Hello,

We sell complicated watches to collectors through our own shops. Many of our buyers own several watches and wear each for a few days at a time. For them we want a self-winding tourbillon wristwatch with a perpetual calendar, 50 a year. It is a premium product: finish and long service count for more than cost.

It must show hours, minutes, weekday, date, month, year, moon phase and remaining running time. Short months and leap years must need no correction before 2100, and the moon may be a day out after two years at the earliest. The tourbillon should turn once a minute and be seen freely from the front. The works should be visible from behind.

Fully wound, it must run for 150 hours off the wrist. Ten hours' wear a day should keep it going, and it must also wind by hand. After a missed week, the owner should be able to bring the whole calendar up to date within a minute, without tools. Once regulated, it should keep within 10 seconds a day.

The case may be 50 mm across, not counting the lugs, and 17 mm thick, and the whole watch may weigh 130 g. It will meet sweat, rain and ordinary knocks, and must be water resistant to 3 bar.

It comes on a black leather strap for wrists of 165 to 185 mm. The strap must open by at least 40 mm to pass the hand, without letting the watch fall. Our spare straps use 1.8 mm spring bars between lugs 23 mm apart, so please keep to that.

We have an ordinary watch workshop: milling, turning, grinding, gear cutting, laser and wire cutting, stamping, heat treatment, engraving, plating, lacquering, polishing and leatherwork. The usual trade suppliers provide castings, mouldings and watch components.

Regards

**Design reasoning**

**What the brief comes down to**

Three demands set the size: a long run, a full calendar and a cage in open view. The load cases are 3 bar on both crystals, the mainspring's torque (estimated at 8 N mm, to be tested), and knocks on the movement and balance.

**1. Two storeys on one plate**

The calendar lies in 2.6 mm between main plate and dial; the train lies behind the plate. The alternative is one storey. Drum, cage well, the two large train wheels and the main calendar wheels cover about 1,370 mm². A 50 mm case with this wall and plate rim offers a 44 mm circle, 1,520 mm². Round wheels cannot fill 90% of a circle, with levers still to come. Two storeys fit a 45 mm case.

**2. One barrel, ten hours a turn**

The spring is 1.4 x 0.12 x 820 mm and fills half the drum. Wound, it has about 38 coils; let down, about 19. The bridle costs one turn, which leaves 18. Sixty drum teeth on a six-leaf pinion give 10 hours a turn: 18 x 10 = 180 hours. With 48 teeth it would be 144, short of the target.

**3. A cage held from behind**

From centre to cage the train steps up 48/6 x 45/6 = 60, so the cage turns once a minute. The beat is 2 x 20 x 66/8 x 60 = 19,800 an hour.

A bridge over the cage would support it best. It would cost about 0.5 mm, which we have, but would cover what the buyer wants to see. So the cage stands on a flanged ball bearing in the plate, with a jewel in the rear bridge 4.7 mm behind. The flange lies behind the plate and keeps the cage in.

Bridges and arms on the cage are titanium, for low mass. The balance staff has 0.1 mm pivots between cap jewels in sprung settings, against knocks. Two eccentric weights on the balance adjust the rate, by an estimated 50 seconds a day either way.

**4. A full-width rotor that winds both ways**

The brass rotor has a radius of 16.7 mm and a thick rim. Its moment is about 0.032 kg mm, so it gives 0.31 N mm at most. At full wind the pawl wheel needs 8 x 8/45 x 6/30 = 0.28 N mm. That is 0.08 N at 3.5 mm, and 0.04 N mm on the eccentric's 0.5 mm throw.

A small rotor sunk in the movement would save at most 1.85 mm of height. At 12 mm across and 3 mm thick it gives 0.036 N mm, too little at this gearing.

Two pawls move the 48-tooth wheel four teeth per rotor turn. A day's running then takes 2.4 x 45/8 x 30/6 x 12 = 810 turns. One pawl would need 1,620.

**5. A calendar that knows four years**

A date star of 31 teeth and a weekday star of 7 step daily. The date star moves a 48-month wheel once a turn. Its cam has 20 notches, one for each short month. A lever feels their depth, and its pawl adds one, two or three days. A plain 31-day calendar would need correcting five times a year.

The moon disc has 59 teeth and two moons. Two lunations last 59.06 days, so it is a day out after about 2.6 years. Units and tens of the year have discs; the century is a fixed tablet, changed by hand.

**6. One crown, three positions**

Pushed in, the crown winds. One 0.6 mm notch out, the sprung stem pinion follows and meshes with a small pinion that drives the corrector wheel. This moves hour hand and calendar together, so the displays stay in step. One crown turn is 13/28 of a day; a week takes 15 turns. Two notches out, the setting pinion moves the hands by 42 minutes a turn.

A one-way face coupling joins the two pinions, so that the rotor does not drag the crown. It also means that the corrector only runs forward: an overshoot cannot be taken back there. Turning the hands back also drives the calendar backward; whether it then steps back without harm has to be worked out before release.

**7. A reserve hand from a ball differential**

Three balls roll between a wheel driven by winding and one driven by the drum. Their carrier moves the hand about 300 degrees for 17 spring turns. At the hand's stops the balls slip, so the stop does not block winding.

**8. A steel case, sealed at four places**

The case middle is roughly 4.4 cm³: 35 g in 316 stainless steel, 94 g in platinum. Platinum would bring the watch to nearly 170 g.

At 3 bar the front crystal carries 0.3 x π x 20.8² = 408 N, on a ledge. The 0.8 mm rear window, held at radius 16.9, sees 1.24 x 0.3 x (16.9/0.8)² = 166 MPa, under half of what sapphire usually bears. It bows about 0.09 mm; the rotor screw is 0.15 mm away.

Gaskets are squeezed 20% at crystal, window and stem, and 17% at the back.

Two sprung clamps hold the movement with about 4.6 N each (0.2 mm strip, bent 0.06 mm over 2 mm). In a harder knock the back's rim stops the plate after 0.05 mm.

**9. A strap that opens but stays closed round the hand**

A pin buckle is simpler, but lets the watch fall when undone. The folding clasp opens by 150 degrees and moves its two bars 48 mm further apart. The 2 mm strap loses about 5 of that as it turns back round one bar (150 degrees at a radius of 1.9 mm), which leaves 43. A clasp 5.5 mm shorter would give 43 - 5.5 x (1 + cos 30°) = 33 mm, 7 short. The strap lies flat for 33 mm under the clasp, so that the frame's end stays clear of its curve. How strap and wrist lie on this 45 mm clasp has to be tried. Seven holes 5 mm apart set the strap from 195 down to 165 mm, measured through the lug bars; case back and clasp take about 6 mm of that, which leaves 159 to 189 mm on the wrist. A strap 5 mm shorter would end at 184, 1 mm short. The loops are sewn round the bars, which slide out for a change of strap.

**Making 50 a year**

- **Case, back, crown:** turned, milled and polished. The corners between the lugs have a 1.1 mm radius for the cutter.
- **Main plate:** milled brass, with round pocket corners.
- **Rear bridge:** laser-cut brass. Its steady-pin holes, like the plate's, are drilled on the mill in one set-up a piece. The 0.8 pins enter 0.82 holes, and each hole is held within 0.006 of its place; if plate and bridge both lie at their limits, a hole needs easing.
- **Gear wheels:** mostly laser-cut and drilled, then hobbed.
- **Stars, fingers, levers, jumpers:** laser-cut from strip, mostly 0.3 mm, and drilled. No press tools are needed at this number.
- **Pinions and arbors:** mostly turned, and hobbed where toothed. The centre, third and cage pinions are hardened and polished.
- **Dial:** laser-cut, milled and lacquered. Its feet are soldered in 0.3 mm seats before lacquering. Then the figures and names on dial, year discs and century tablet are engraved 0.05 mm deep and filled with white lacquer.
- **Strap:** cut, formed, glued and stitched.
- **Bought:** crystals, gaskets, jewels, shock settings, bearings, mainspring, hairspring, balls, screws, pins and spring bars.

**Assembly**

1. Press jewels, posts and fixed wheel into the plate; fit the cage bearing from behind.
2. Fit the stem pinion, its spring and the detent, then the cage pinion.
3. Build the cage aside and press it on its pinion.
4. Add train, barrel, differential and winding wheels; close with the bridge.
5. Fit pawl lever and rotor.
6. On the dial side, fit motion work and calendar, all set to one date; then dial and hands.
7. Put the movement into the case from behind; add stem, clamps and back.
8. Join strap, clasp and head.

**Check against the brief**

The model below still has only two openings in the bridge, which must be changed before release. It doesn't draw the engraved figures and names.

| Target | Verdict |
|---|---|
| 50 mm across | met: 45, or 48.5 over the crown |
| 17 mm thick | met: 15.3 |
| 130 g | estimated 110 g, to be weighed |
| All displays | met, with figures and names engraved and filled |
| Calendar right until 2100 | met by its notches; stepping to be tested |
| Moon, two years | met: 2.6 |
| Cage once a minute, in free view | met |
| Works visible from behind | missed in part: rotor and pawls show, and some wheels through two openings in the bridge; it needs more of them between its pivots, and how much brass it can lose has to be worked out |
| 150 hours | 180 by calculation; the last hours to be tested |
| Ten hours' wear a day | needs 81 rotor turns an hour; to be tested |
| Winding by hand | met |
| A week within a minute | 15 crown turns by calculation; to be tested with the calendar's stepping |
| 10 seconds a day | to be tested |
| 3 bar | to be tested |
| Sweat, rain and knocks | to be tested |
| Wrists of 165 to 185 mm | met by calculation: about 159 to 189 inside case back and clasp; to be tested |
| Opens by 40 mm | met by calculation: about 43; to be tested |
| 23 mm lugs, 1.8 mm bars | met |
| Long service | to be tested |
| Finish | to be judged on a finished watch; if polishing leaves the case's square edges sharp, they need bevels |
| Cost | not costed |

**Weak spots I accept**

- Press fits of 0.01 mm are within the machines' scatter, and are matched by hand.
- Some gear centres will need fitting by hand.
- The laser-cut escape pinion has an estimated 5 to 11 degrees of play in the fixed wheel, on a pitch of 45.
- The case's square edges are dressed only by polishing.

design.py (build123d, millimetres) builds the pieces and their assembly, and ends with product, the parts list, where each made piece names the folder of its shop programs. Its other words: bodies: what moves as one, the first standing still; joins: how the copies of a body hold; joints: a tree, each at 0 in the pose drawn; stops: copies that meet at the end of a range; loops: pins that close a linkage; couples: gears, screws, belts and cables; followers: pushed along until they touch; plucks: bent aside at the tip; springs: their two ends; cables: drawn only; order: each copy with the way it comes from, and how far; show: about six seconds of the product at work; stands: false if it is held, hung or bolted down; along: threaded on before the wire is fixed; planet: wheels on a carrier; pushed: stays until it is moved on; slings: cloth or cord fast to two bodies; in_place: wound, tied or threaded where it sits; yearly: how many are made in a year; spec: the ratings, loads, sizes and flows of such a product; aside: pushed off its place meanwhile; tolerances: datums, sizes and fits that matter, by piece. Part 1 of 4:

FILE: design.py
"""Self-winding wristwatch with flying tourbillon, perpetual calendar, moon phase and power reserve.

The watch's own frame: x to the crown, y to 12 o'clock, z toward the crystal; z = 0 is the main plate's dial side.
"""
from itertools import pairwise
from math import acos, asin, atan2, cos, degrees, dist, hypot, pi, radians, sin, sqrt, tan

from build123d import *


def polar(r, angle, about=(0, 0)):
    return about[0] + r * cos(radians(angle)), about[1] + r * sin(radians(angle))


def heading(p, q):
    return degrees(atan2(q[1] - p[1], q[0] - p[0]))


def meet(p, a, q, b, side=1):
    """The point a from p and b from q, to the left of the way from p to q."""
    c = dist(p, q)
    return polar(a, heading(p, q) + side * degrees(acos((a * a + c * c - b * b) / (2 * a * c))), p)


# Fits
PLAY, TIGHT, GAP = 0.04, 0.01, 0.05  # off a running shaft, on a pressed one, between faces
THIN = 0.3  # strip for wheels, stars, levers and numerals
BEARING_FIT, END_SHAKE = 0.002, 0.02  # on a miniature ball bearing's ring; at a cap jewel or under a thin wheel
STEADY_PLAY, STEADY_ZONE = 0.02, 0.012  # a steady pin's room in the bridge, and the position of its holes in plate and bridge

# Case and crown
CASE_R, BORE_R, FLANGE_R, BEZEL_R = 22.5, 20.25, 19.95, 21.2
TOP_Z, BEZEL_Z, SEAT_Z, BAND_Z, CASE_Z, BACK_Z = 6.6, 5.7, 4.7, 3.4, -7.7, -8.7  # heights
LUG_GAP, LUG_R, LUG_TOP, LUG_TIP, LUG_UNDER = 23, 28.7, 1.8, -3.2, -6
LUG_FLANK = polar(CASE_R, 25), (16.75, 17.2), polar(LUG_R, 61)
LUG_CORNER = 1.1
BAR_Y, BAR_Z, BAR_D, BAR_HOLE, BAR_DEEP = 24.6, -3.6, 1.8, 0.9, 3.5  # mates with a 23 x 1.8 spring bar; drilled through
THREAD_R, THREAD_PITCH, RELIEF, SEAL_R, SEAL_DEEP = 20.5, 0.5, 0.9, 21.3, 0.5  # M41 x 0.5 back on an O-ring
WINDOW_R, WINDOW_T, LEDGE, GASKET, SQUEEZE = 17.5, 0.8, 0.35, 0.4, 0.05
KEY_NOTCHES, KEY_R, KEY_D, KEY_DEEP = 6, 22, 3, 0.5  # for the case opener
CROWN_X, CROWN_R, CROWN_L, CROWN_DOME, FLUTES, FLUTE_D, FLUTE_DEEP = 22.75, 3.9, 2.7, 0.5, 18, 1.5, 0.3
TUBE_D, TUBE_BORE, SEAL_X, SEAL_GROOVE, CROWN_THREAD, STEM_RELIEF = 3.9, 2.9, 20.6, (2.1, 0.7), 2.2, 0.9
RIM_Z, GROOVE_R, GROOVE_Z, GROOVE_FLARE = -5.3, 20.9, (-3.92, -3.32), 0.15  # end of the back, and flared groove for the casing clamps' tips
STEM_END = CROWN_X + CROWN_THREAD - 0.4

# Strap and folding clasp; each half of the strap is one arc about the wrist
LEATHER, STRAP_R, STRAP_Y, STRAP_W, CLASP_W = 1, 20.7, 16.6, 22.7, 18
BAR_ANGLE = degrees(asin((BAR_Y - STRAP_Y) / (STRAP_R - LEATHER)))
STRAP_START = BAR_ANGLE + degrees(LEATHER / (STRAP_R - LEATHER))
STRAP_Z = BAR_Z - (STRAP_R - LEATHER) * cos(radians(BAR_ANGLE))
SKIN_R, HORN, HORN_R, TAPER = STRAP_R + 2 * LEATHER, 11.5, CASE_R + 0.3, (20, -17)
FOLD_R, RETURN_R, LAP = 1.6, 4, 7  # the lining turns back round each bar, and is sewn to itself over the lap
TAIL_Y, TAIL_HOLES, HOLE_PITCH, TAIL_HOLE, KEEPER_W, KEEPER_T, KEEPER_ANGLE = 13.2, 7, 5, (2.4, 2), 4, 0.6, 160
PAD_W, PAD_FLAT, PAD_T, COVER_T, PAD_FROM, PAD_TO, PAD_RAMP = 16.6, 10, 1.5, 0.6, 17, 141, 13
CREASES, UPPER_CREASES, LOWER_CREASES, CREASE_R, CREASE_DEEP = (38, 71, 104), (-1,), (-4, 4.6), 1.2, 0.35  # between the hide's scales
STITCH_IN, STITCHES = 1.5, 26
CLASP_Y, CLASP_HINGE, CLASP_CATCH, CLASP_T, CLASP_EAR, CLASP_RAIL, CLASP_PIN = STRAP_Y - LEATHER, -22, 11.4, 1.6, 1.2, 1, 0.8
CLASP_BAR_Z, CLASP_RISE, GATE_Y, GATE_RISE, TANG_Y, TANG_D = STRAP_Z - STRAP_R + LEATHER, 2.2, 2.4, 6.15, 7.4, 1.8
CLASP_EAR_L, CLASP_END, LEAF_RAIL, FRAME_OPEN, LEAF_X = 3.2, 1.2, 3, 13.4, CLASP_W / 2 + CLASP_EAR
WIRE_D, NOSE_W, NOSE_SLOT, NOSE_Y, LEAF_Y = 0.8, 5, (0.7, 0.35), CLASP_CATCH - 0.2, 9.4  # the leaf's nose springs the wire aside by 0.2, with 15 N
HEEL, CLASP_OPEN = 4, 150  # the leaf's heel lies on the frame's end bar when shut, and its back when open
HEEL_Y, FRAME_X = CLASP_HINGE - HEEL - CLASP_END, LEAF_X + 2 * GAP + CLASP_RAIL

# Dial and hands
DIAL_R, DIAL_Z, DIAL_T = 20.2, 2.6, 0.7
FACE_Z = DIAL_Z + DIAL_T
SUB_OFF, SUB_R, FIELD_R, SUB_DEEP = 10.7, 6.35, 4.6, 0.15
TRACK_R, TRACK_ARCS, LINE, DOT_R, DOT = (18, 19), ((102, 212), (221, 438)), 0.1, 5.5, 0.15
SNAILING_R, SNAILING_DEEP = [1.3 + 0.45 * k for k in range(7)], 0.04  # turned rings in the fields of the small dials
SCALE_R, SCALE_TICK, SCALE_ARC = (3.95, 4.3), 3.4, (120, 420)
WELL_R, RING_R, RING_BORE = 6.4, 6.55, 12.1
YEAR_WINDOW, YEAR_W, YEAR_H = (-13.25, -10.95), 4.7, 1.6
MOON_ORBIT, MOON_D, MOON_ANGLE = 2.6, 3.7, 46
NUMERAL_R, NUMERAL_H, NUMERAL_W, STROKE, MARKER = 15.8, 2.4, 2.3, 0.45, (1, 0.85)
HAND_T, HAND_BOSS, HOUR_Z, MINUTE_Z, SUB_Z, RESERVE_Z = 0.2, 0.5, 4.1, 4.65, 3.3, 3.6  # heights
HOUR_EYE, MINUTE_EYE = 3.3, 2.4
HOUR_ANGLE, MINUTE_ANGLE, RESERVE_ANGLE = 144, 38, 62
DATE, MONTH, WEEKDAY, TO_MIDNIGHT = 8, 5, 5, 208  # Friday 8 May; the day wheels have 208 degrees to go

MODULE, PRESSURE, BACKLASH, LEAVES = 0.3, 20, 0.03, 6
TEETH = {"Barrel drum": 60, "Centre pinion": LEAVES,  # 10 hours a turn: 18 turns of the spring run 180 hours
         "Centre wheel": 48, "Third pinion": LEAVES, "Third wheel": 45, "Cage pinion": LEAVES,  # 60 cage turns an hour
         "Stem pinion": 13, "Crown wheel": 24, "Ratchet wheel": 45, "Winder pinion": 8, "Winder wheel": 30, "Pawl pinion": LEAVES,  # 810 rotor turns a day
         "Setting pinion": 7, "Lay pinion": 13, "Setting wheel": 10, "Setting idler": 14, "Corrector wheel": 17,  # a crown turn is 42 minutes, or half a day
         "Running wheel": 36, "Winding wheel": 27, "Carrier pinion": LEAVES,  # the differential: half of winding less running
         "Reducer wheel": 35, "Reducer pinion": 10, "Reserve wheel": 29,  # 17 turns of the spring are 300 degrees of the hand
         "Cannon pinion": 10, "Minute wheel": 30, "Minute pinion": 8, "Hour wheel": 32,  # 12 to 1
         "Day pinion": 14, "Day wheel": 28, "Programme wheel": 48, "Month pinion": 12}


def shift(gear):
    return 0.3 if TEETH[gear] < 12 else 0


def backlash(gear):
    """Stem pinion and crown wheel have thin teeth, so that the one can slide into the other as it ratchets."""
    return {"Stem pinion": 4, "Crown wheel": 3}.get(gear, 1) * BACKLASH


def pitch_r(gear):
    return MODULE * (TEETH[gear] / 2 + shift(gear))


def tip_r(gear):
    return pitch_r(gear) + MODULE * (1 - shift(gear) / 2)


def apart(gear, other):
    return pitch_r(gear) + pitch_r(other)


# Movement
PLATE_T, POCKET_R, BRIDGE_Z, BRIDGE_T, BRIDGE_R, BOSS_R, CORNER_R = 1, 19.5, -5.25, 0.8, 19.3, 1.5, 1.6
BRIDGE_BACK, FRONT_END, BACK_END = BRIDGE_Z - BRIDGE_T, -PLATE_T - PLAY, BRIDGE_Z + PLAY
CENTRE_Z, RUNNING_Z, WIND_Z, THIRD_Z, REDUCER_Z = -1.45, -2.3, -4.2, -4.6, -5.05  # backs of the wheels
PIVOT, CENTRE_PIVOT, ARBOR, SEAT, BUSH, JEWEL_D, JEWEL_T = 0.6, 0.9, 1, 1.1, 1.2, 1.6, 0.5
SCREW, SCREW_PITCH, TAP_DEEP, PLATE_DRILLED = 1.2, 0.25, 2.6, 2.6
DRUM_Z, DRUM_H, DRUM_FLOOR, DRUM_R, DRUM_BORE, DRUM_TEETH_H, LID_D = -1.6, 2, 0.25, 8.5, 16.2, 0.8, 16.5
CORE_D, SQUARE, HOOK_D, HOOK_DEEP, DRUM_HOLE, LID_HOLE = 2.4, 1.4, 0.5, 0.8, 1.6, 2.1
SPRING_T, COILS = 0.12, 29  # 820 long and a bridle: it fills half the drum, and gives 18 turns and 8 N mm
WIND_T, BALL_D, BALL_R, CARRIER_T, STOP_R, STOP_ARC = 0.4, 1.5, 1.7, 0.5, 3, 320
WASHER_R, WASHER_T, WASHER_RISE, WASHER_SET, WASHER_FINGER = 2.6, 0.08, 0.3, 0.15, 0.4  # three fingers press with 0.6 N in all
WIND_FRONT, PAWL_Z, BALL_Z, BALLS = WIND_Z + WIND_T, BRIDGE_BACK - 0.55, RUNNING_Z - BALL_D / 2, (0, 120, 240)
STEM_Z, STEM_STEP, STEM_PINION_T, LAY_T, LAY_L = WIND_FRONT + pitch_r("Stem pinion"), 0.6, 0.4, 0.5, 1 - PLAY
STEM_PULL, AXLE, DOG_D, DOG_TEETH, DOG_RAMP, DOG_LIFT = 2 * STEM_STEP, 0.8, 1.5, 6, 30, 0.32
DOG_H = DOG_D / 2 * tan(radians(DOG_RAMP))
BLOCK_Y, SLOT_W, DETENT_T, DETENT_ROOM = (-7.3, 7.8), 1, 0.3, 2.5
BLOCK_X, STEM_SPRING_X, SPIGOT_X, COLLAR_X, NOTCH_R, NOTCH_W, RIDGE = 11.8, 13.1, 16.4, 17.35, 0.82, 0.4, 0.1
DETENT_X, DETENT_Z, DETENT_AT, STEM_SPRING = 19.15, -2.55, (18, 6.3), (1.2, 0.1, 3, 2.3)  # the spring's outside, wire, coils and free length
ROTOR_R, ROTOR_RIM, ROTOR_Z, ROTOR_T, ROTOR_WEB, ROTOR_HUB = 16.7, 12.3, -7.7, 1.5, 0.8, 3.4
ROTOR_BEARING, CAGE_BEARING, CAGE_FLANGE = (2, 4, 1.2), (1, 3, 1), (3.8, 0.3)  # bore, outside and width of bearings 672 and F681, and the latter's flange
CAGE_SEAT, ROTOR_SEAT, ROTOR_BEARING_Z = CAGE_BEARING[1] - BEARING_FIT, ROTOR_BEARING[1] + 0.02, ROTOR_Z + 0.2
CAGE_BEARING_Z = -PLATE_T - CAGE_FLANGE[1]  # the flange lies behind the plate, and keeps the cage in
ROTOR_SPACER, ROTOR_SCREW_L, ROTOR_THREAD = 2.5, 1.2, 1.55  # a screw clamps the rotor bearing's inner ring on a spacer
THROW, ECCENTRIC_D, PAWL_R, PAWL_TEETH, PAWL_DEEP, WINDER_Z = 0.5, 5.8, 3.5, 48, 0.2, -4.9
CLAW_Z = PAWL_Z + 0.15  # the pawl lever lies close under the bridge, and cannot tip off its wheel
CENTRE, CAGE_AT, DATE_AT, MONTH_AT, WEEK_AT = (0, 0), (0, 12.6), (SUB_OFF, 0), (0, -SUB_OFF), (-SUB_OFF, 0)
BARREL_AT = meet(DATE_AT, apart("Crown wheel", "Ratchet wheel"), CENTRE, apart("Barrel drum", "Centre pinion"))
THIRD_AT = meet(CENTRE, apart("Centre wheel", "Third pinion"), CAGE_AT, apart("Third wheel", "Cage pinion"))
CARRIER_AT = meet(BARREL_AT, apart("Barrel drum", "Running wheel"), DATE_AT, apart("Crown wheel", "Winding wheel"))
REDUCER_AT = meet(CARRIER_AT, apart("Carrier pinion", "Reducer wheel"), DATE_AT, apart("Reducer pinion", "Reserve wheel"))
WINDER_AT = polar(apart("Ratchet wheel", "Winder pinion"), 185, BARREL_AT)
PAWL_AT = meet(CENTRE, 8.5, WINDER_AT, apart("Winder wheel", "Pawl pinion"), -1)
ECCENTRIC_AT = polar(THROW, heading(CENTRE, PAWL_AT) + 90)
STEM_X = SUB_OFF + pitch_r("Crown wheel")
DOG_X, LEAVES_X = STEM_X + STEM_PINION_T + END_SHAKE + DOG_H, STEM_X + STEM_PULL  # the stem pinion's end, and where the setting pinion's leaves start
DOG_END = DOG_X - DOG_H + TIGHT / 2
BOSSES = [polar(17.9, a) for a in (60, 135, 203, 336)]
STOP_AT, STOP_L = polar(STOP_R, 0, DATE_AT), 1.8  # the end of the reserve's stop pin holds the crown wheel in mesh with the stem pinion
STEADY_PINS, STEADY_DEEP, CLAMPS, CLAMP_T = [polar(17.9, a) for a in (66, 209)], 1.3, [polar(17.9, a) for a in (87, 267)], 0.2
CLAMP_NOTCHES = (hypot(*CLAMPS[0]), WIND_FRONT), (DIAL_R, WIND_FRONT + 0.15)  # start and floor of a clamp's seat, and of the room in which its arm bends

# Motion work and calendar
LEVEL = 0.1, 0.6, 1, 1.4, 1.8, 2.2
HUB_FLANGE, *HUB_D = 2.1, 1.9, 1.8, 1.7, 1.6, 1.5, 1.4  # each level has its own seat on a hub, and is pressed home against the step below
POST_D, HUB_BORE, STUD_D, HAND_PIPE, FOOT_D, FOOT_SUNK, RESERVE_TIP, CROWN_POST = 0.6, 0.65, 0.8, 1, 1.6, 0.3, 0.5, 1.4
CANNON_BORE, CANNON_D, MINUTE_SEAT, HOUR_PIPE, HOUR_SEAT, HOUR_STAR_Z = 0.8, 1.5, 1.3, 2.1, 2.2, 0.55
WAIST_Z, WAIST_D, WAIST_W, BULGE, BULGE_Z = (0.75, 3.55), 1.2, 0.5, 0.025, (1.9, 2.4)  # two leaves grip the arbor's bulge, and slip at 0.7 N mm
HOUR_STAR_R, HOUR_STAR_T, HOUR_NOTCH = 2.1, 0.4, 0.25
MINUTE_AT = polar(apart("Cannon pinion", "Minute wheel"), -32)
DAY_AT, NIGHT_AT = (polar(apart("Day pinion", "Day wheel"), a) for a in (25, 220))
CORRECTOR_Y, SETTING_Y, SETTING_X = apart("Stem pinion", "Lay pinion"), -apart("Setting pinion", "Lay pinion"), 16.75
CORRECTOR_AT = DAY_AT[0] + sqrt(apart("Day wheel", "Corrector wheel") ** 2 - (CORRECTOR_Y - DAY_AT[1]) ** 2), CORRECTOR_Y
SETTING_AT, SPRING_STUD_AT = (SETTING_X - pitch_r("Setting wheel"), SETTING_Y), (18.4, -4.3)
LAYS = (CORRECTOR_AT[0] + pitch_r("Corrector wheel"), CORRECTOR_Y), (SETTING_X, SETTING_Y)  # inner faces of the lay pinions
IDLER_AT = meet(SETTING_AT, apart("Setting wheel", "Setting idler"), MINUTE_AT, apart("Setting idler", "Minute wheel"))
PROGRAMME_AT = meet(CENTRE, 12.55, MONTH_AT, apart("Programme wheel", "Month pinion"))
YEAR_AT, DECADE_AT, LEVER_AT, FEET = (-9, YEAR_WINDOW[1]), (-13.6, -7.9), (17.5, -6.65), [polar(18.4, a) for a in (30, 150, 260)]
STARS = dict(date=(31, 4.7, 4.2), week=(7, 3.5, 2.4), moon=(59, 7.2, 6.8), year=(10, 4.3, 3.3), decade=(10, 3, 2.4))  # teeth, tip, root
FINGERS, YEAR_R, DECADE_R = dict(day=1.2, week=4.45, month=1.8, year=5.25, decade=2.9), 3.1, 4.15
MONTH_DAYS = [days for february in (28, 28, 29, 28) for days in (31, february, 31, 30, 31, 30, 31, 31, 30, 31, 30, 31)]
CAM_R, SNAIL_R, SNAIL_STEP, DAY_CAM_R, DAY_THROW, LEVER_LIFT = 4.3, 1.8, 0.3, 1.9, 0.9, 1
PAWL_L, PAWL_PAST = 6, 0.45  # the month-end pawl, and how far it reaches past the snail's axis
RETURN_W, RETURN_SET, SPRING_STUD_D, JUMPER_EYE = 0.35, 0.55, 1.4, 1.6  # the return spring gives 1.3 N mm, and 0.7 at the foot of February's notch
ONE_DAY = 360 / 31
LEVER_DAY = ONE_DAY * SNAIL_R / (dist(LEVER_AT, DATE_AT) + SNAIL_R)  # the lever's swing that adds one day
FEELER_ANGLE, SNAIL_ANGLE, TAIL_ANGLE = heading(PROGRAMME_AT, LEVER_AT) + 65, heading(LEVER_AT, DATE_AT), heading(LEVER_AT, DAY_AT) - 90
FEELER = polar(CAM_R, FEELER_ANGLE, PROGRAMME_AT)
SHORT_JUMPER, LONG_JUMPER, MONTH_JUMPER, BLADE, PRELOAD = (7.5, 0.8), (9.5, 1.45), (5.4, 0.5), 0.15, 0.25  # length and height of the nose

# Tourbillon; 20 teeth and 66 to 8 give 19,800 beats an hour
ESCAPE_TEETH, FIXED_TEETH, ESCAPE_LEAVES, FINE_MODULE = 20, 66, 8, 0.135  # straight-sided teeth, broached and laser-cut
ESCAPE_ANGLE = -29
ESCAPE_R, PALLET_W, LIFT, LOCK, DRAW, BANKING = 2.4, 0.29, 0.28, 0.06, 12, 6.5
PALLET_ANGLE = 90 - 4.5 * 180 / ESCAPE_TEETH  # the pallets span four and a half teeth
PALLET_R, ESCAPE_AT = ESCAPE_R / tan(radians(PALLET_ANGLE)), polar(FINE_MODULE * (FIXED_TEETH - ESCAPE_LEAVES) / 2, ESCAPE_ANGLE)
FORK_AT = meet(CENTRE, 3.4, ESCAPE_AT, ESCAPE_R / sin(radians(PALLET_ANGLE)), -1)
FORK_L, FORK_SLOT, IMPULSE_R, BANK_PIN, BANK_HOLE, STONE_L = 2.7, 0.45, 0.7, 0.4, 0.7, 0.9
GUARD_R, DART_R, DART_Z, DART_T, SAFETY_R, TABLE_R, TABLE_Z = 1.2, 3, 0.95, 0.15, 0.5, 1.1, 1.45
GUARD_AT = polar(GUARD_R, heading(FORK_AT, CENTRE), FORK_AT)
BANK_AT = polar((BANK_HOLE - BANK_PIN) / 2 / radians(BANKING), 185, FORK_AT)
RECESS, FIXED_T, BASE_Z, BASE_T, BASE_R, CAGE_BOSS = 0.5, 0.4, 0.1, 0.8, 4.6, 4.6
FORK_Z, COCK_Z, BALANCE_Z, SPRING_Z, ARM_Z, ARM_T = 1.1, 1.47, 2.05, 2.55, 2.75, 0.4
BASE_TOP, SPOKE_Z = BASE_Z + BASE_T, ARM_Z + ARM_T
FINE_PIVOT, FINE_SEAT, FINE_HOLE, FINE_JEWEL, ARM_SCREW, COCK_SCREW = 0.4, 0.6, 0.44, 1, 0.6, 0.8
STAFF_PIVOT, STAFF_HOLE, STAFF_DEEP, FOOT_JEWEL_Z, FOOT_JEWEL_T, CAGE_SPIGOT = 0.1, 0.115, 0.25, 0.5, 0.4, 0.8
HAIRSPRING = 11, 0.025  # coils and thickness, for 2.75 Hz with this balance
WEIGHT_R, WEIGHT_D, WEIGHT_T, WEIGHT_THROW, WEIGHT_COLLAR = 4.15, 1, 0.15, 0.1, 0.7
BALANCE_R, BALANCE_RIM, BALANCE_T, BALANCE_ANGLE, TIMING_LUGS = 4.95, 0.3, 0.4, 6, (21, 62, 90, 104, 118, 146, 160)
SPOKES, PILLARS = [polar(3.9, a) for a in (140, 20, 260)], [polar(5.55, a) for a in (140, 51.5, 228.5)]
COCK_SCREWS, COCK_R, STUD_R, STUD_ANGLE, SHOCK_D = [polar(3.4, a) for a in (64, 224)], 3.55, 2.95, 96, 1.5


def copies(names):
    return [n if n[-1].isdigit() and "-" in n else n + "-1" for n in names.split(", ")]


def in_cage(p):
    return p[0] + CAGE_AT[0], p[1] + CAGE_AT[1]

# What turns about an axis square to the dial: its place and its copies
ARBORS = {
    "cage": (CAGE_AT, "Cage pinion, Cage bearing inner, Cage base, Foot jewel, Cage jewel-1, Cage jewel-2, Cage jewel-3, Cage jewel-4, Banking pin, "
             "Spacer-1, Spacer-2, Escapement bridge, Escapement screw-1, Escapement screw-2, Pillar-1, Pillar-2, Pillar-3, Short arm, Long arm-1, Long arm-2, "
             "Cage bridge, Cage screw-1, Cage screw-2, Cage screw-3, Shock setting, Shock jewel, Shock spring"),
    "balance": (CAGE_AT, "Balance staff, Balance, Roller, Safety roller, Impulse jewel, Weight pin-1, Weight pin-2, Timing weight-1, Timing weight-2, Hairspring"),
    "fork": (in_cage(FORK_AT), "Pallet fork, Escapement arbor-2, Entry pallet, Exit pallet, Guard pin, Dart"),
    "escape": (in_cage(ESCAPE_AT), "Escape wheel, Escape pinion, Escapement arbor-1"),
    "third": (THIRD_AT, "Third pinion, Third wheel"), "centre": (CENTRE, "Centre pinion, Centre wheel"), "barrel": (BARREL_AT, "Barrel drum, Barrel lid"),
    "crown wheel": (DATE_AT, "Crown wheel"), "ratchet": (BARREL_AT, "Barrel arbor, Ratchet wheel, Mainspring"),
    "rotor": (CENTRE, "Rotor, Rotor bearing outer, Eccentric"), "pawl lever": (ECCENTRIC_AT, "Pawl lever"), "pawl wheel": (PAWL_AT, "Pawl pinion, Pawl wheel"),
    "winder": (WINDER_AT, "Winder pinion, Winder wheel"), "running": (CARRIER_AT, "Running wheel"), "winding": (CARRIER_AT, "Winding wheel"),
    "carrier": (CARRIER_AT, "Carrier pinion, Carrier, Spring washer"),
    "reducer": (REDUCER_AT, "Reducer pinion, Reducer wheel"), "reserve": (DATE_AT, "Reserve arbor, Reserve wheel, Reserve hand"),
    "minutes": (CENTRE, "Cannon pinion, Minute hand"), "minute wheel": (MINUTE_AT, "Minute pinion, Minute wheel"),
    "hour wheel": (CENTRE, "Hour wheel"), "hours": (CENTRE, "Hour pipe, Hour star, Day pinion, Hour hand"),
    "idler": (IDLER_AT, "Setting idler"), "setting": (SETTING_AT, "Setting wheel"), "corrector": (CORRECTOR_AT, "Corrector wheel"),
    "day": (DAY_AT, "Hub-1, Day wheel-1, Day cam, Day finger-1"), "night": (NIGHT_AT, "Hub-2, Day wheel-2, Week finger, Day finger-2"),
    "lever": (LEVER_AT, "Hub-5, Calendar lever"), "date": (DATE_AT, "Hand pipe-1, Month finger, Snail, Date star, Small hand-1"),
    "programme": (PROGRAMME_AT, "Hub-3, Programme wheel, Programme cam"), "month": (MONTH_AT, "Hand pipe-2, Year finger, Month pinion, Small hand-2"),
    "year": (YEAR_AT, "Hub-4, Decade finger, Year star, Year disc"), "decade": (DECADE_AT, "Hub-6, Decade star, Decade disc"),
    "weekday": (WEEK_AT, "Hand pipe-3, Week star, Small hand-3"), "moon": (MONTH_AT, "Moon disc, Moon-1, Moon-2")}
JOINT = {copy: joint for joint, (_, names) in ARBORS.items() for copy in copies(names)}
TRAIN = [copies(pair) for pair in (
    "Cage pinion, Third wheel", "Third pinion, Centre wheel", "Centre pinion, Barrel drum", "Barrel drum, Running wheel",
    "Crown wheel, Ratchet wheel", "Ratchet wheel, Winder pinion", "Winder wheel, Pawl pinion", "Crown wheel, Winding wheel")]
DISPLAY = [copies(pair) for pair in (
    "Carrier pinion, Reducer wheel", "Reducer pinion, Reserve wheel", "Cannon pinion, Minute wheel", "Minute pinion, Hour wheel",
    "Day pinion, Day wheel-2", "Day pinion, Day wheel-1", "Day wheel-1, Corrector wheel",
    "Minute wheel, Setting idler", "Setting idler, Setting wheel", "Programme wheel, Month pinion")]


def teeth_of(copy):
    return TEETH[copy.rpartition("-")[0]]


def left_by(finger, finger_at, tip, star_at, sense):
    """Where a finger leaves the tooth that it has pushed on."""
    return heading(star_at, meet(star_at, tip, finger_at, FINGERS[finger], sense)) + sense * degrees(0.1 / tip)


def mate(turn, teeth, way, other):
    """The turn of a gear of other teeth that meshes with this one, and lies that way from it."""
    return way + 180 + ((way - turn) * teeth + 180) / other


def gap_near(angle, copy, teeth):
    return TURN[copy] + (round((angle - TURN[copy]) * teeth / 360 - 0.5) + 0.5) * 360 / teeth


# Where each copy's first tooth, finger or hand stands
TURN = {"Crown wheel-1": 180 / TEETH["Crown wheel"], "Reserve wheel-1": 0,
        "Date star-1": left_by("day", DAY_AT, STARS["date"][1], DATE_AT, -1), "Week star-1": left_by("week", NIGHT_AT, STARS["week"][1], WEEK_AT, -1),
        "Moon disc-1": left_by("day", NIGHT_AT, STARS["moon"][1], MONTH_AT, -1), "Year star-1": left_by("year", MONTH_AT, STARS["year"][1], YEAR_AT, 1),
        "Programme wheel-1": left_by("month", DATE_AT, tip_r("Programme wheel"), PROGRAMME_AT, 1) + 1, "Programme cam-1": FEELER_ANGLE,
        "Day finger-1": heading(DAY_AT, DATE_AT) - TO_MIDNIGHT, "Day cam-1": TAIL_ANGLE - TO_MIDNIGHT,
        "Day finger-2": heading(NIGHT_AT, MONTH_AT) - TO_MIDNIGHT, "Week finger-1": heading(NIGHT_AT, WEEK_AT) - TO_MIDNIGHT,
        "Snail-1": SNAIL_ANGLE - degrees(PAWL_PAST / SNAIL_R) + (31 - DATE - LEVER_LIFT / LEVER_DAY) * ONE_DAY,
        "Month finger-1": heading(DATE_AT, PROGRAMME_AT) + (31.4 - DATE) * ONE_DAY,
        "Decade star-1": left_by("decade", YEAR_AT, STARS["decade"][1], DECADE_AT, -1), "Decade finger-1": heading(YEAR_AT, DECADE_AT) - 3.5 * 36,
        "Year finger-1": heading(MONTH_AT, YEAR_AT) + (12.3 - MONTH) * 30,
        "Hour hand-1": HOUR_ANGLE, "Minute hand-1": MINUTE_ANGLE, "Reserve hand-1": RESERVE_ANGLE,
        "Small hand-1": 90 - DATE * ONE_DAY, "Small hand-2": 90 - MONTH * 30, "Small hand-3": 90 - WEEKDAY * 360 / 7,
        "Balance-1": BALANCE_ANGLE, "Roller-1": heading(CENTRE, FORK_AT), "Safety roller-1": heading(CENTRE, FORK_AT), "Escape pinion-1": ESCAPE_ANGLE,
        "Escape wheel-1": heading(ESCAPE_AT, FORK_AT) + PALLET_ANGLE - 90 - degrees(PALLET_W * LOCK / (2 * LIFT * ESCAPE_R)),
        "Pawl lever-1": heading(ECCENTRIC_AT, PAWL_AT), "Pawl wheel-1": heading(ECCENTRIC_AT, PAWL_AT)}
for lay, on_stem_pinion, way, driven in (("Lay pinion-1", "Stem pinion", 90, "Corrector wheel-1"), ("Lay pinion-2", "Setting pinion", -90, "Setting wheel-1")):
    TURN[lay] = mate(0, TEETH[on_stem_pinion], way, teeth_of(lay))
    TURN[driven] = mate(TURN[lay], teeth_of(lay), 180, teeth_of(driven))
for pair in TRAIN + DISPLAY[::-1]:
    placed, free = sorted(pair, key=lambda copy: copy not in TURN)
    way = heading(ARBORS[JOINT[placed]][0], ARBORS[JOINT[free]][0])
    TURN[free] = mate(TURN.setdefault(placed, way), teeth_of(placed), way, teeth_of(free))
TURN["Hour star-1"] = TURN["Hour wheel-1"]
TURN["Barrel arbor-1"] = TURN["Mainspring-1"] = TURN["Ratchet wheel-1"]
CLICK_ANGLE, CLICK_EYE = gap_near(236, "Ratchet wheel-1", TEETH["Ratchet wheel"]), (11.5, -7)
CLICK_AT = polar(dist(CENTRE, CLICK_EYE), CLICK_ANGLE + heading(CENTRE, CLICK_EYE), BARREL_AT)


def jumper_seat(size, at, root, angle, level):
    """A jumper's pin, height and turn, for its nose to press into the gap at that angle."""
    return polar(size[0], angle + 90, polar(root - PRELOAD + size[1] + BLADE / 2, angle, at)), LEVEL[level], angle


JUMPERS = {"date": jumper_seat(SHORT_JUMPER, DATE_AT, STARS["date"][2], gap_near(45, "Date star-1", 31), 5),
           "moon": jumper_seat(SHORT_JUMPER, MONTH_AT, STARS["moon"][2], gap_near(172, "Moon disc-1", 59), 5),
           "decade": jumper_seat(SHORT_JUMPER, DECADE_AT, STARS["decade"][2], gap_near(20, "Decade star-1", 10), 0),
           "weekday": jumper_seat(LONG_JUMPER, WEEK_AT, STARS["week"][2], gap_near(61, "Week star-1", 7), 3),
           "year": jumper_seat(LONG_JUMPER, YEAR_AT, STARS["year"][2], gap_near(80, "Year star-1", 10), 1),
           "programme": jumper_seat(MONTH_JUMPER, PROGRAMME_AT, tip_r("Programme wheel") - 0.15, gap_near(218, "Programme wheel-1", 48) - 1.3, 3)}
POSTS = [DAY_AT, NIGHT_AT, PROGRAMME_AT, YEAR_AT, DECADE_AT, LEVER_AT, MONTH_AT, WEEK_AT]
STUDS = [SETTING_AT, IDLER_AT, CORRECTOR_AT, SPRING_STUD_AT, MINUTE_AT] + [seat[0] for seat in JUMPERS.values()]


# Shapes that several pieces share

def stroke(width, *points):
    for p, q in pairwise(points):
        SlotCenterPoint(((p[0] + q[0]) / 2, (p[1] + q[1]) / 2), q, width)


def discs(d, *places, mode=Mode.ADD):
    with Locations(*(places or [CENTRE])):
        Circle(d / 2, mode=mode)


def holes(d, *places):
    discs(d, *places, mode=Mode.SUBTRACT)


def star(count, *corners, mode=Mode.ADD):
    """Teeth from the corners of one: radius and share of the pitch."""
    Polygon(*[polar(r, (k + share) * 360 / count) for k in range(count) for r, share in corners], align=None, mode=mode)


def crossings(rim, hub, arm):
    """Four windows that leave a rim, a hub and arms."""
    add((Face(Wire.make_circle(rim)) - Face(Wire.make_circle(hub)) - Face.make_rect(arm, 3 * rim) - Face.make_rect(3 * rim, arm)).faces(), mode=Mode.SUBTRACT)


def gear_teeth(gear):
    teeth, pressure = TEETH[gear], radians(PRESSURE)
    root, tip = pitch_r(gear) - 1.25 * MODULE, tip_r(gear)
    thick = (pi / 2 + 2 * shift(gear) * tan(pressure) - backlash(gear) / MODULE) / teeth + tan(pressure) - pressure
    flank = []
    for r in (root, (root + tip) / 2, tip):
        roll = acos(min(1, MODULE * teeth / 2 * cos(pressure) / r))
        flank.append((r, degrees(thick - tan(roll) + roll)))
    flanks = [[polar(r, k * 360 / teeth + side * half) for r, half in flank[::-side]] for k in range(teeth) for side in (-1, 1)]
    add(Face(Wire([edge for a, b in pairwise(flanks + flanks[:1]) for edge in (Edge.make_three_point_arc(*a), Edge.make_line(a[-1], b[0]))])))


def spiral(start, end, turns, thick):
    """A flat coil of half circles that starts on +x and winds outward anticlockwise."""
    sides = [[polar(start + (end - start) * k / (4 * turns) + side, 90 * k) for k in range(4 * turns + 1)] for side in (-thick / 2, thick / 2)]
    arcs = [Edge.make_three_point_arc(*side[k:k + 3]) for side in sides for k in range(0, 4 * turns, 2)]
    return Face(Wire(arcs + [Edge.make_line(sides[0][k], sides[1][k]) for k in (0, -1)]))


def wheel(gear, bore, thick=THIN, crossed=False):
    with BuildPart() as part:
        with BuildSketch():
            gear_teeth(gear)
            if crossed:
                crossings(pitch_r(gear) - 1.2, 1.4, 0.7)
            holes(bore)
        extrude(amount=thick)
    return part.part


def turned(*steps, end, bore=0):
    """A stepped round piece from the front backward: where each step starts, and its diameter or the name of its teeth."""
    with BuildPart() as part:
        for (top, size), (bottom, _) in pairwise([*steps, (end, 0)]):
            with BuildSketch(Plane.XY.offset(bottom)):
                gear_teeth(size) if size in TEETH else discs(size)
                if bore:
                    holes(bore)
            extrude(amount=top - bottom)
    return part.part


def washer(d, bore, thick):
    return turned((thick, d), end=0, bore=bore)


def revolved(*outline):
    """About z, from corners (r, z); three numbers are a point on an arc between its neighbours."""
    with BuildPart() as part:
        with BuildSketch(Plane.XZ):
            with BuildLine():
                for before, p, after in zip(outline[-1:] + outline[:-1], outline, outline[1:] + outline[:1]):
                    if len(p) == 3:
                        ThreePointArc(before, p[:2], after)
                    elif len(after) == 2:
                        Line(p, after)
            make_face()
        revolve(axis=Axis.Z)
    return part.part


def cross_holes(d, x, depth, *places):
    """Holes along x that start at x and at -x and run outward, at places (y, z)."""
    with Locations(*[Location((side * (x + depth / 2), y, z), (0, 90, 0)) for y, z in places for side in (-1, 1)]):
        Cylinder(d / 2, depth, mode=Mode.SUBTRACT)


# Case

CASE_OUTSIDE = ((BEZEL_R + 0.25, BEZEL_Z), (CASE_R - 0.71, BEZEL_Z - 0.27, 0), (CASE_R - 0.55, SEAT_Z + 0.3), (CASE_R - 0.3, SEAT_Z - 0.5, 0),
                (CASE_R - 0.2, BAND_Z), (CASE_R, BAND_Z - 0.2), (CASE_R, LUG_TOP), (26, 0, 0), (LUG_R, LUG_TIP), (LUG_R, LUG_UNDER),
                (CASE_R, LUG_UNDER), (CASE_R - 0.4, CASE_Z))
CASE_INSIDE = ((SEAL_R, CASE_Z), (SEAL_R, CASE_Z + SEAL_DEEP), (THREAD_R, CASE_Z + SEAL_DEEP), (THREAD_R, RIM_Z), (BORE_R, RIM_Z),
               (BORE_R, GROOVE_Z[0] - GROOVE_FLARE), (GROOVE_R, GROOVE_Z[0]), (GROOVE_R, GROOVE_Z[1]), (BORE_R, GROOVE_Z[1]),
               (BORE_R, FACE_Z), (FLANGE_R, FACE_Z), (FLANGE_R, SEAT_Z), (BEZEL_R, SEAT_Z), (BEZEL_R, BEZEL_Z))
BACK_OUTSIDE = ((THREAD_R - THREAD_PITCH / 2, RIM_Z), (THREAD_R, RIM_Z - THREAD_PITCH / 2), (THREAD_R, CASE_Z + RELIEF), (BORE_R - 0.1, CASE_Z + RELIEF),
                (BORE_R - 0.1, CASE_Z), (CASE_R - 0.5, CASE_Z), (CASE_R - 0.5, CASE_Z - 0.4), (CASE_R - 1.1, BACK_Z))
BACK_INSIDE = ((WINDOW_R + GASKET, BACK_Z), (WINDOW_R + GASKET, BACK_Z + WINDOW_T), (WINDOW_R - 0.6, BACK_Z + WINDOW_T),
               (WINDOW_R - 0.6, BACK_Z + WINDOW_T + LEDGE), (BRIDGE_R + 0.1, BACK_Z + WINDOW_T + LEDGE), (BRIDGE_R + 0.1, RIM_Z))
CROWN_OUTSIDE = ((0, CROWN_L + CROWN_DOME), (1.5, CROWN_L + 0.73 * CROWN_DOME, 0), (CROWN_R - 1, CROWN_L), (CROWN_R - 0.35, CROWN_L),
                 (CROWN_R, CROWN_L - 0.35), (CROWN_R, 0.35), (CROWN_R - 0.35, 0), (0, 0))


def case_plan():
    with BuildSketch() as plan:
        with BuildLine():
            ThreePointArc(*LUG_FLANK)
            tip = RadiusArc(LUG_FLANK[2], polar(LUG_R, degrees(acos(LUG_GAP / 2 / LUG_R))), -LUG_R)
            Polyline(tip @ 1, (LUG_GAP / 2, LUG_FLANK[0][1]), LUG_FLANK[0])
        make_face()
        mirror(about=Plane.YZ)
        mirror(about=Plane.XZ)
        Circle(CASE_R)
        fillet([v for v in plan.vertices() if abs(abs(v.X) - LUG_GAP / 2) < GAP and abs(v.Y) < CASE_R], LUG_CORNER)
    return plan.sketch


def make_case():
    with BuildPart() as case:
        add(revolved(*CASE_OUTSIDE, *CASE_INSIDE))
        extrude(case_plan(), CASE_R, both=True, mode=Mode.INTERSECT)
        cross_holes(BAR_HOLE, LUG_GAP / 2, BAR_DEEP, (BAR_Y, BAR_Z), (-BAR_Y, BAR_Z))
        with Locations(Location((CASE_R, 0, STEM_Z), (0, 90, 0))):
            Hole(TUBE_D / 2, 3)
    return case.part


def make_back():
    with BuildPart() as back:
        add(revolved(*BACK_OUTSIDE, *BACK_INSIDE))
        with BuildSketch(Plane.XY.offset(BACK_Z)):
            with PolarLocations(KEY_R, KEY_NOTCHES):
                Circle(KEY_D / 2)
        extrude(amount=KEY_DEEP, mode=Mode.SUBTRACT)
    return back.part


def make_crystal():
    r = BEZEL_R - GASKET
    return revolved((0, TOP_Z), (r - 1.2, TOP_Z), (r - 0.45, TOP_Z - 0.25, 0), (r, BEZEL_Z), (r, SEAT_Z), (FLANGE_R - 0.2, SEAT_Z), (FLANGE_R - 0.7, SEAT_Z + 0.6), (0, SEAT_Z + 0.6))


def gasket(r, high):
    return washer(2 * (r + GASKET + SQUEEZE), 2 * (r - SQUEEZE), high)


def o_ring(bore, cord):
    with BuildPart() as ring:
        Torus((bore + cord) / 2, cord / 2)
    return ring.part


def make_crown():
    with BuildPart() as crown:
        add(revolved(*CROWN_OUTSIDE))
        with BuildSketch():
            with PolarLocations(CROWN_R - FLUTE_DEEP + FLUTE_D / 2, FLUTES, 180 / FLUTES):
                Circle(FLUTE_D / 2)
        extrude(amount=CROWN_L, mode=Mode.SUBTRACT)
        Hole(SCREW / 2, CROWN_THREAD + 1.5 * SCREW_PITCH)
    return crown.part


def make_tube():
    return turned((CROWN_X - GAP, TUBE_D + 0.6), (CASE_R, TUBE_D + 3 * TIGHT), end=BORE_R + GAP, bore=TUBE_BORE)


def make_casing_clamp():
    """Its tip is sprung in the case's groove, and holds the dial against the flange."""
    with BuildPart() as clamp:
        with BuildSketch():
            stroke(1.6, CENTRE, (GROOVE_R - hypot(*CLAMPS[0]) - 0.9, 0))
            discs(2.4)
            holes(SCREW + 0.1)
        extrude(amount=CLAMP_T)
    return clamp.part


# Strap

def strap_taper():
    wide, narrow = STRAP_W / 2, CLASP_W / 2 - 0.15
    side = (wide, 2 * SKIN_R), (wide, TAPER[0]), (narrow, TAPER[1]), (narrow, -2 * SKIN_R)
    with BuildPart() as taper:
        with BuildSketch(Plane.XZ):
            Polygon(*side[::-1], *[(-x, z) for x, z in side], align=None)
        extrude(amount=2 * SKIN_R, both=True)
    return taper.part


def strap_half_width(z):
    share = min(1, max(0, (z - TAPER[1]) / (TAPER[0] - TAPER[1])))
    return (share * STRAP_W + (1 - share) * (CLASP_W - 0.3)) / 2


def lining_loop(start, sense):
    """From the end of the arc at that angle: round the bar, back to the lining, and along its inside."""
    r, lap_r = STRAP_R + LEATHER / 2, STRAP_R - LEATHER / 2 - GAP
    bar = polar(LEATHER, start + sense * 90, polar(r - FOLD_R, start))
    back = meet(CENTRE, hypot(lap_r - RETURN_R, LEATHER), bar, hypot(FOLD_R + RETURN_R, LEATHER), -sense)
    way = heading(bar, back) + sense * degrees(atan2(FOLD_R + RETURN_R, LEATHER))
    lap = heading(CENTRE, back) - sense * degrees(atan2(LEATHER, lap_r - RETURN_R))
    point = Vector(polar(r, start))
    for ahead, radius, turn in ((start + sense * 90, FOLD_R, sense * ((sense * (way - start) - 90) % 360)),
                                (way, RETURN_R, -sense * ((sense * (way - lap) + 90) % 360)), (lap - sense * 90, lap_r, -sense * degrees(LAP / lap_r))):
        run = Line(point, point + Vector(polar(LEATHER, ahead)))
        point = JernArc(run @ 1, run % 1, radius, turn) @ 1


def lining_line(tail=False):
    with BuildLine() as line:
        arc = CenterArc(CENTRE, STRAP_R + LEATHER / 2, -90, 180 - STRAP_START)
        lining_loop(90 - STRAP_START, 1)
        if tail:
            Line(arc @ 0, arc @ 0 - (STRAP_Y + TAIL_Y, 0))
        else:
            lining_loop(-90, -1)
    return line.wire()


def skin_line(tail=False):
    r = SKIN_R - LEATHER / 2
    with BuildLine() as line:
        Line(((-TAIL_Y if tail else CLASP_Y) - STRAP_Y, -r), (0, -r))
        CenterArc(CENTRE, r, -90, 180 - HORN)
    return line.wire()


def band(line, thick, width):
    with BuildPart() as part:
        with BuildSketch(Plane.YZ):
            trace(line.edges(), thick)
        extrude(amount=width / 2, both=True)
    return part.part

def tail_holes():
    """The first lies on the clasp's tang: the holes set the strap from 195 down to 165 round."""
    r, runs = STRAP_R + LEATHER, [k * HOLE_PITCH - TANG_Y - STRAP_Y for k in range(TAIL_HOLES)]
    return [Pos(0, min(run, 0)) * Rot(degrees(max(run, 0) / r), 0, 0) * Pos(0, 0, -r) for run in runs]


def strap_layer(line, tail):
    with BuildPart() as layer:
        add(band(line(tail), LEATHER, STRAP_W))
        add(strap_taper(), mode=Mode.INTERSECT)
        if line is skin_line:
            with Locations((0, -STRAP_Y, SKIN_R)):  # the end follows the case
                Cylinder(HORN_R, SKIN_R, mode=Mode.SUBTRACT)
        if tail:
            with BuildSketch(*tail_holes()):
                SlotOverall(*TAIL_HOLE, rotation=90)
            extrude(amount=2 * LEATHER, both=True, mode=Mode.SUBTRACT)
    return layer.part


def make_lining():
    return strap_layer(lining_line, False)


def make_tail_lining():
    return strap_layer(lining_line, True)


def make_strap():
    return strap_layer(skin_line, False)


def make_tail_strap():
    return strap_layer(skin_line, True)


def keeper_line():
    """It takes the tail of a shortened strap; its ends meet on the lining's lap."""
    x, near, far = CLASP_W / 2 + 0.9, sqrt((STRAP_R - LEATHER - GAP) ** 2 - (KEEPER_W / 2) ** 2) - KEEPER_T / 2, SKIN_R + 2.5 * LEATHER
    with BuildLine() as line:
        FilletPolyline((0.1, near), (x, near), (x, far), (-x, far), (-x, near), (-0.1, near), radius=1 + KEEPER_T / 2)
    return line.wire()


def make_keeper():
    return band(keeper_line(), KEEPER_T, KEEPER_W)


def padding_line():
    half = (PAD_TO - PAD_FROM) / 2 - PAD_RAMP
    return Wire([Edge.make_circle(SKIN_R + PAD_T / 2, start_angle=90 - half, end_angle=90 + half)])


def make_padding():
    return band(padding_line(), PAD_T, PAD_FLAT)


def pad_form(grow, width, creases):
    """The strap with its padded ridge, grown by a skin; the ridge's middle lies on +z."""
    r, half, foot = SKIN_R + grow, (PAD_TO - PAD_FROM) / 2, PAD_W / 2 - 2 * COVER_T + grow
    top = r + PAD_T
    with BuildPart() as form:
        with BuildSketch():
            with BuildLine():
                Polyline((foot, r), (foot, 0), (-foot, 0), (-foot, r))
                for side in (-1, 1):
                    TangentArc((side * PAD_FLAT / 2, top), (side * foot, r), tangent=(side, 0))
                Line((-PAD_FLAT / 2, top), (PAD_FLAT / 2, top))
            make_face()
        revolve(axis=Axis.X, revolution_arc=180)
        with BuildSketch(Plane.YZ):
            ends = [polar(r, 90 + half - 2), polar(top, 90 + half - PAD_RAMP + 1)]
            Polygon(*ends, (0, 3 * top), *[(-y, z) for y, z in ends[::-1]], align=None)
        extrude(amount=width, both=True, mode=Mode.INTERSECT)
        Cylinder(r, width, rotation=(0, 90, 0))
        crease_at = SKIN_R + PAD_T + CREASE_R - CREASE_DEEP
        with Locations(*[(0, *polar(crease_at, 90 + (PAD_FROM + PAD_TO) / 2 - a)) for a in CREASES]):
            Cylinder(CREASE_R - grow, PAD_W, rotation=(0, 90, 0), mode=Mode.SUBTRACT)
        with Locations(*[(x, 0, 0) for x in creases]):
            Torus(crease_at + 0.1, CREASE_R - grow, rotation=(0, 90, 0), mode=Mode.SUBTRACT)
    return form.part


def pad_cover(creases):
    with BuildPart() as cover:
        add(pad_form(COVER_T, PAD_W, creases))
        add(pad_form(0, 2 * PAD_W, creases), mode=Mode.SUBTRACT)
        split(bisect_by=Plane.XY.offset(SKIN_R * cos(radians(PAD_TO - PAD_FROM) / 2)))
    return cover.part


def make_upper_cover():
    return pad_cover(UPPER_CREASES)


def make_lower_cover():
    return pad_cover(LOWER_CREASES)


def bar_tube(length):
    with BuildPart() as tube:
        Cylinder(BAR_D / 2, length - 5.2, rotation=(0, 90, 0))
        cross_holes(1.04, length / 2 - 6.8, 4.2, CENTRE)
    return tube.part


def bar_pin():
    return turned((1.1, 0.8), (0, BAR_D), (-0.4, 1), (-0.8, BAR_D), (-1.2, 1), end=-5.1)


def clasp_ears(y, rise):
    """Two ears for a spring bar, on the side away from the wrist."""
    with BuildPart() as ears:
        with BuildSketch():
            with Locations(*[(side * (LEAF_X - CLASP_EAR / 2), y) for side in (-1, 1)]):
                Rectangle(CLASP_EAR, CLASP_EAR_L)
        extrude(amount=-rise - CLASP_END)
        cross_holes(BAR_HOLE, CLASP_W / 2, CLASP_EAR, (y, -rise))
    return ears.part


def heel_rebate(z):
    with Locations((0, HEEL_Y, z)):
        Box(2 * FRAME_X, 2 * HEEL, CLASP_T, mode=Mode.SUBTRACT)


def make_clasp_frame():
    with BuildPart() as frame:
        with BuildSketch():
            with Locations((0, HEEL_Y)):
                Rectangle(2 * FRAME_X, 2 * CLASP_Y - FRAME_OPEN - HEEL_Y, align=(Align.CENTER, Align.MIN))
            with Locations((0, CLASP_HINGE - HEEL)):
                RectangleRounded(2 * (FRAME_X - CLASP_RAIL), FRAME_OPEN + HEEL - CLASP_HINGE, CORNER_R, align=(Align.CENTER, Align.MIN), mode=Mode.SUBTRACT)
        extrude(amount=CLASP_T)
        fillet(frame.edges().filter_by(Axis.Z).group_by(Axis.Y)[-1], 1)
        heel_rebate(CLASP_T)
        add(clasp_ears(CLASP_Y, CLASP_RISE))
        cross_holes(CLASP_PIN + GAP, LEAF_X, 2, (CLASP_HINGE, CLASP_T / 2))
        cross_holes(WIRE_D, LEAF_X - 1, 3, (CLASP_CATCH, CLASP_T / 2))
    return frame.part


def make_clasp_leaf():
    """The strap's tail lies on its tang and under its bar; the slot in its nose snaps on the frame's round wire."""
    window = CLASP_HINGE + CLASP_END, GATE_Y + CLASP_EAR_L / 2
    with BuildPart() as leaf:
        with BuildSketch() as plan:
            with Locations((0, HEEL_Y)):
                Rectangle(2 * LEAF_X, LEAF_Y - HEEL_Y, align=(Align.CENTER, Align.MIN))
                Rectangle(NOSE_W, NOSE_Y - HEEL_Y, align=(Align.CENTER, Align.MIN))
            fillet([v for v in plan.vertices().group_by(Axis.Y)[1] if abs(v.X) < NOSE_W], CORNER_R)
            with Locations((0, sum(window) / 2)):
                RectangleRounded(2 * (LEAF_X - LEAF_RAIL), window[1] - window[0], CORNER_R, mode=Mode.SUBTRACT)
            holes(TANG_D, (0, TANG_Y))
        extrude(amount=CLASP_T)
        heel_rebate(0)
        add(clasp_ears(GATE_Y, GATE_RISE))
        cross_holes(CLASP_PIN, LEAF_X - LEAF_RAIL - 0.5, LEAF_RAIL + 0.5, (CLASP_HINGE, CLASP_T / 2))
        with Locations((0, NOSE_Y, CLASP_T / 2)):
            Box(2 * NOSE_W, 2 * NOSE_SLOT[1], NOSE_SLOT[0], mode=Mode.SUBTRACT)
    return leaf.part


def make_tang():
    return turned((CLASP_T, TANG_D + 2 * TIGHT), (0, 3), (-CLASP_RISE - LEATHER, TANG_D), end=-GATE_RISE)


# Dial and hands

FIELD_T, RING_T = DIAL_T - 2 * SUB_DEEP, DIAL_T - SUB_DEEP
SUBDIALS, SUB_STEPS = (DATE_AT, MONTH_AT, WEEK_AT), ((SUB_R, RING_T), (FIELD_R, FIELD_T))
ARCS = [(CENTRE, r, *arc, DIAL_T) for r in TRACK_R for arc in TRACK_ARCS] + [(DATE_AT, r, *SCALE_ARC, FIELD_T) for r in SCALE_R]
ARCS += [(at, r, start, start + 180, FIELD_T + LINE - SNAILING_DEEP) for at, rings, halves in ((WEEK_AT, 7, (0, 180)), (DATE_AT, 5, (0, 180)), (MONTH_AT, 7, (180,)))
         for r in SNAILING_R[:rings] for start in halves]
TICKS = [(CENTRE, *TRACK_R, a, DIAL_T) for start, end in TRACK_ARCS for a in range(0, 450, 6) if start < a < end and a % 30]
TICKS += [(DATE_AT, SCALE_TICK, SCALE_R[1], SCALE_ARC[0] + day * (SCALE_ARC[1] - SCALE_ARC[0]) / 7, FIELD_T) for day in range(8)]
DOTS = [polar(DOT_R, 90 - day * ONE_DAY, DATE_AT) for day in range(2, 31, 2)] + [polar(DOT_R, 90 + (day + 0.5) * 360 / 7, WEEK_AT) for day in range(7)]


def dial_blank(well_r=WELL_R):
    with BuildPart() as blank:
        with BuildSketch(Plane.XY.shift_origin((*MONTH_AT, 0)), mode=Mode.PRIVATE) as sky:
            Circle(FIELD_R - GAP)
            split(bisect_by=Plane.ZX)
            holes(MOON_D, (MOON_ORBIT + 0.15, 0), (-MOON_ORBIT - 0.15, 0))
            holes(2.1)
        with BuildSketch():
            Circle(DIAL_R)
            holes(2 * well_r, CAGE_AT)
            holes(HOUR_SEAT + 4 * GAP)
            holes(HAND_PIPE + 6 * GAP, *SUBDIALS)
            with Locations(YEAR_WINDOW):
                Rectangle(YEAR_W, YEAR_H, mode=Mode.SUBTRACT)
        extrude(amount=DIAL_T)
        extrude(sky.sketch, DIAL_T, mode=Mode.SUBTRACT)
    return blank.part


def make_dial():
    groove = (-LINE, 0), (0, -LINE), (LINE, 0)
    lines = [Solid.revolve(Face(Wire.make_polygon([(*polar(r + u, start, at), z + v) for u, v in groove])), end - start, Axis((*at, 0), (0, 0, 1))) for at, r, start, end, z in ARCS]
    ticks = [Solid.extrude(Face(Wire.make_polygon([(*polar(u, a + 90, polar(r0, a, at)), z + v) for u, v in groove])), (*polar(r1 - r0, a), 0)) for at, r0, r1, a, z in TICKS]
    with BuildPart() as dial:
        add(dial_blank())
        for r, floor in SUB_STEPS:
            with Locations(*[(*p, floor + SUB_DEEP / 2) for p in SUBDIALS]):
                Cone(r, r + SUB_DEEP, SUB_DEEP, mode=Mode.SUBTRACT)
        add(lines, mode=Mode.SUBTRACT)
        add(ticks, mode=Mode.SUBTRACT)
        with Locations(*[(*p, RING_T) for p in DOTS]):
            Cone(0, 2 * DOT, 2 * DOT, mode=Mode.SUBTRACT)
        with Locations(*FEET):  # seats that place the feet for soldering
            Cylinder(FOOT_D / 2, 2 * FOOT_SUNK, mode=Mode.SUBTRACT)
    return dial.part


def make_dial_foot():
    return turned((DIAL_Z + FOOT_SUNK, FOOT_D - PLAY), (0, STUD_D + TIGHT), end=0.1 - PLATE_T)


def make_cage_ring():
    return turned((DIAL_T + THIN, 2 * RING_R), (DIAL_T, 2 * WELL_R + 3 * TIGHT), end=0, bore=RING_BORE)


def make_marker():
    with BuildPart() as marker:
        Box(*MARKER, THIN, align=(Align.CENTER, Align.CENTER, Align.MIN))
    return marker.part
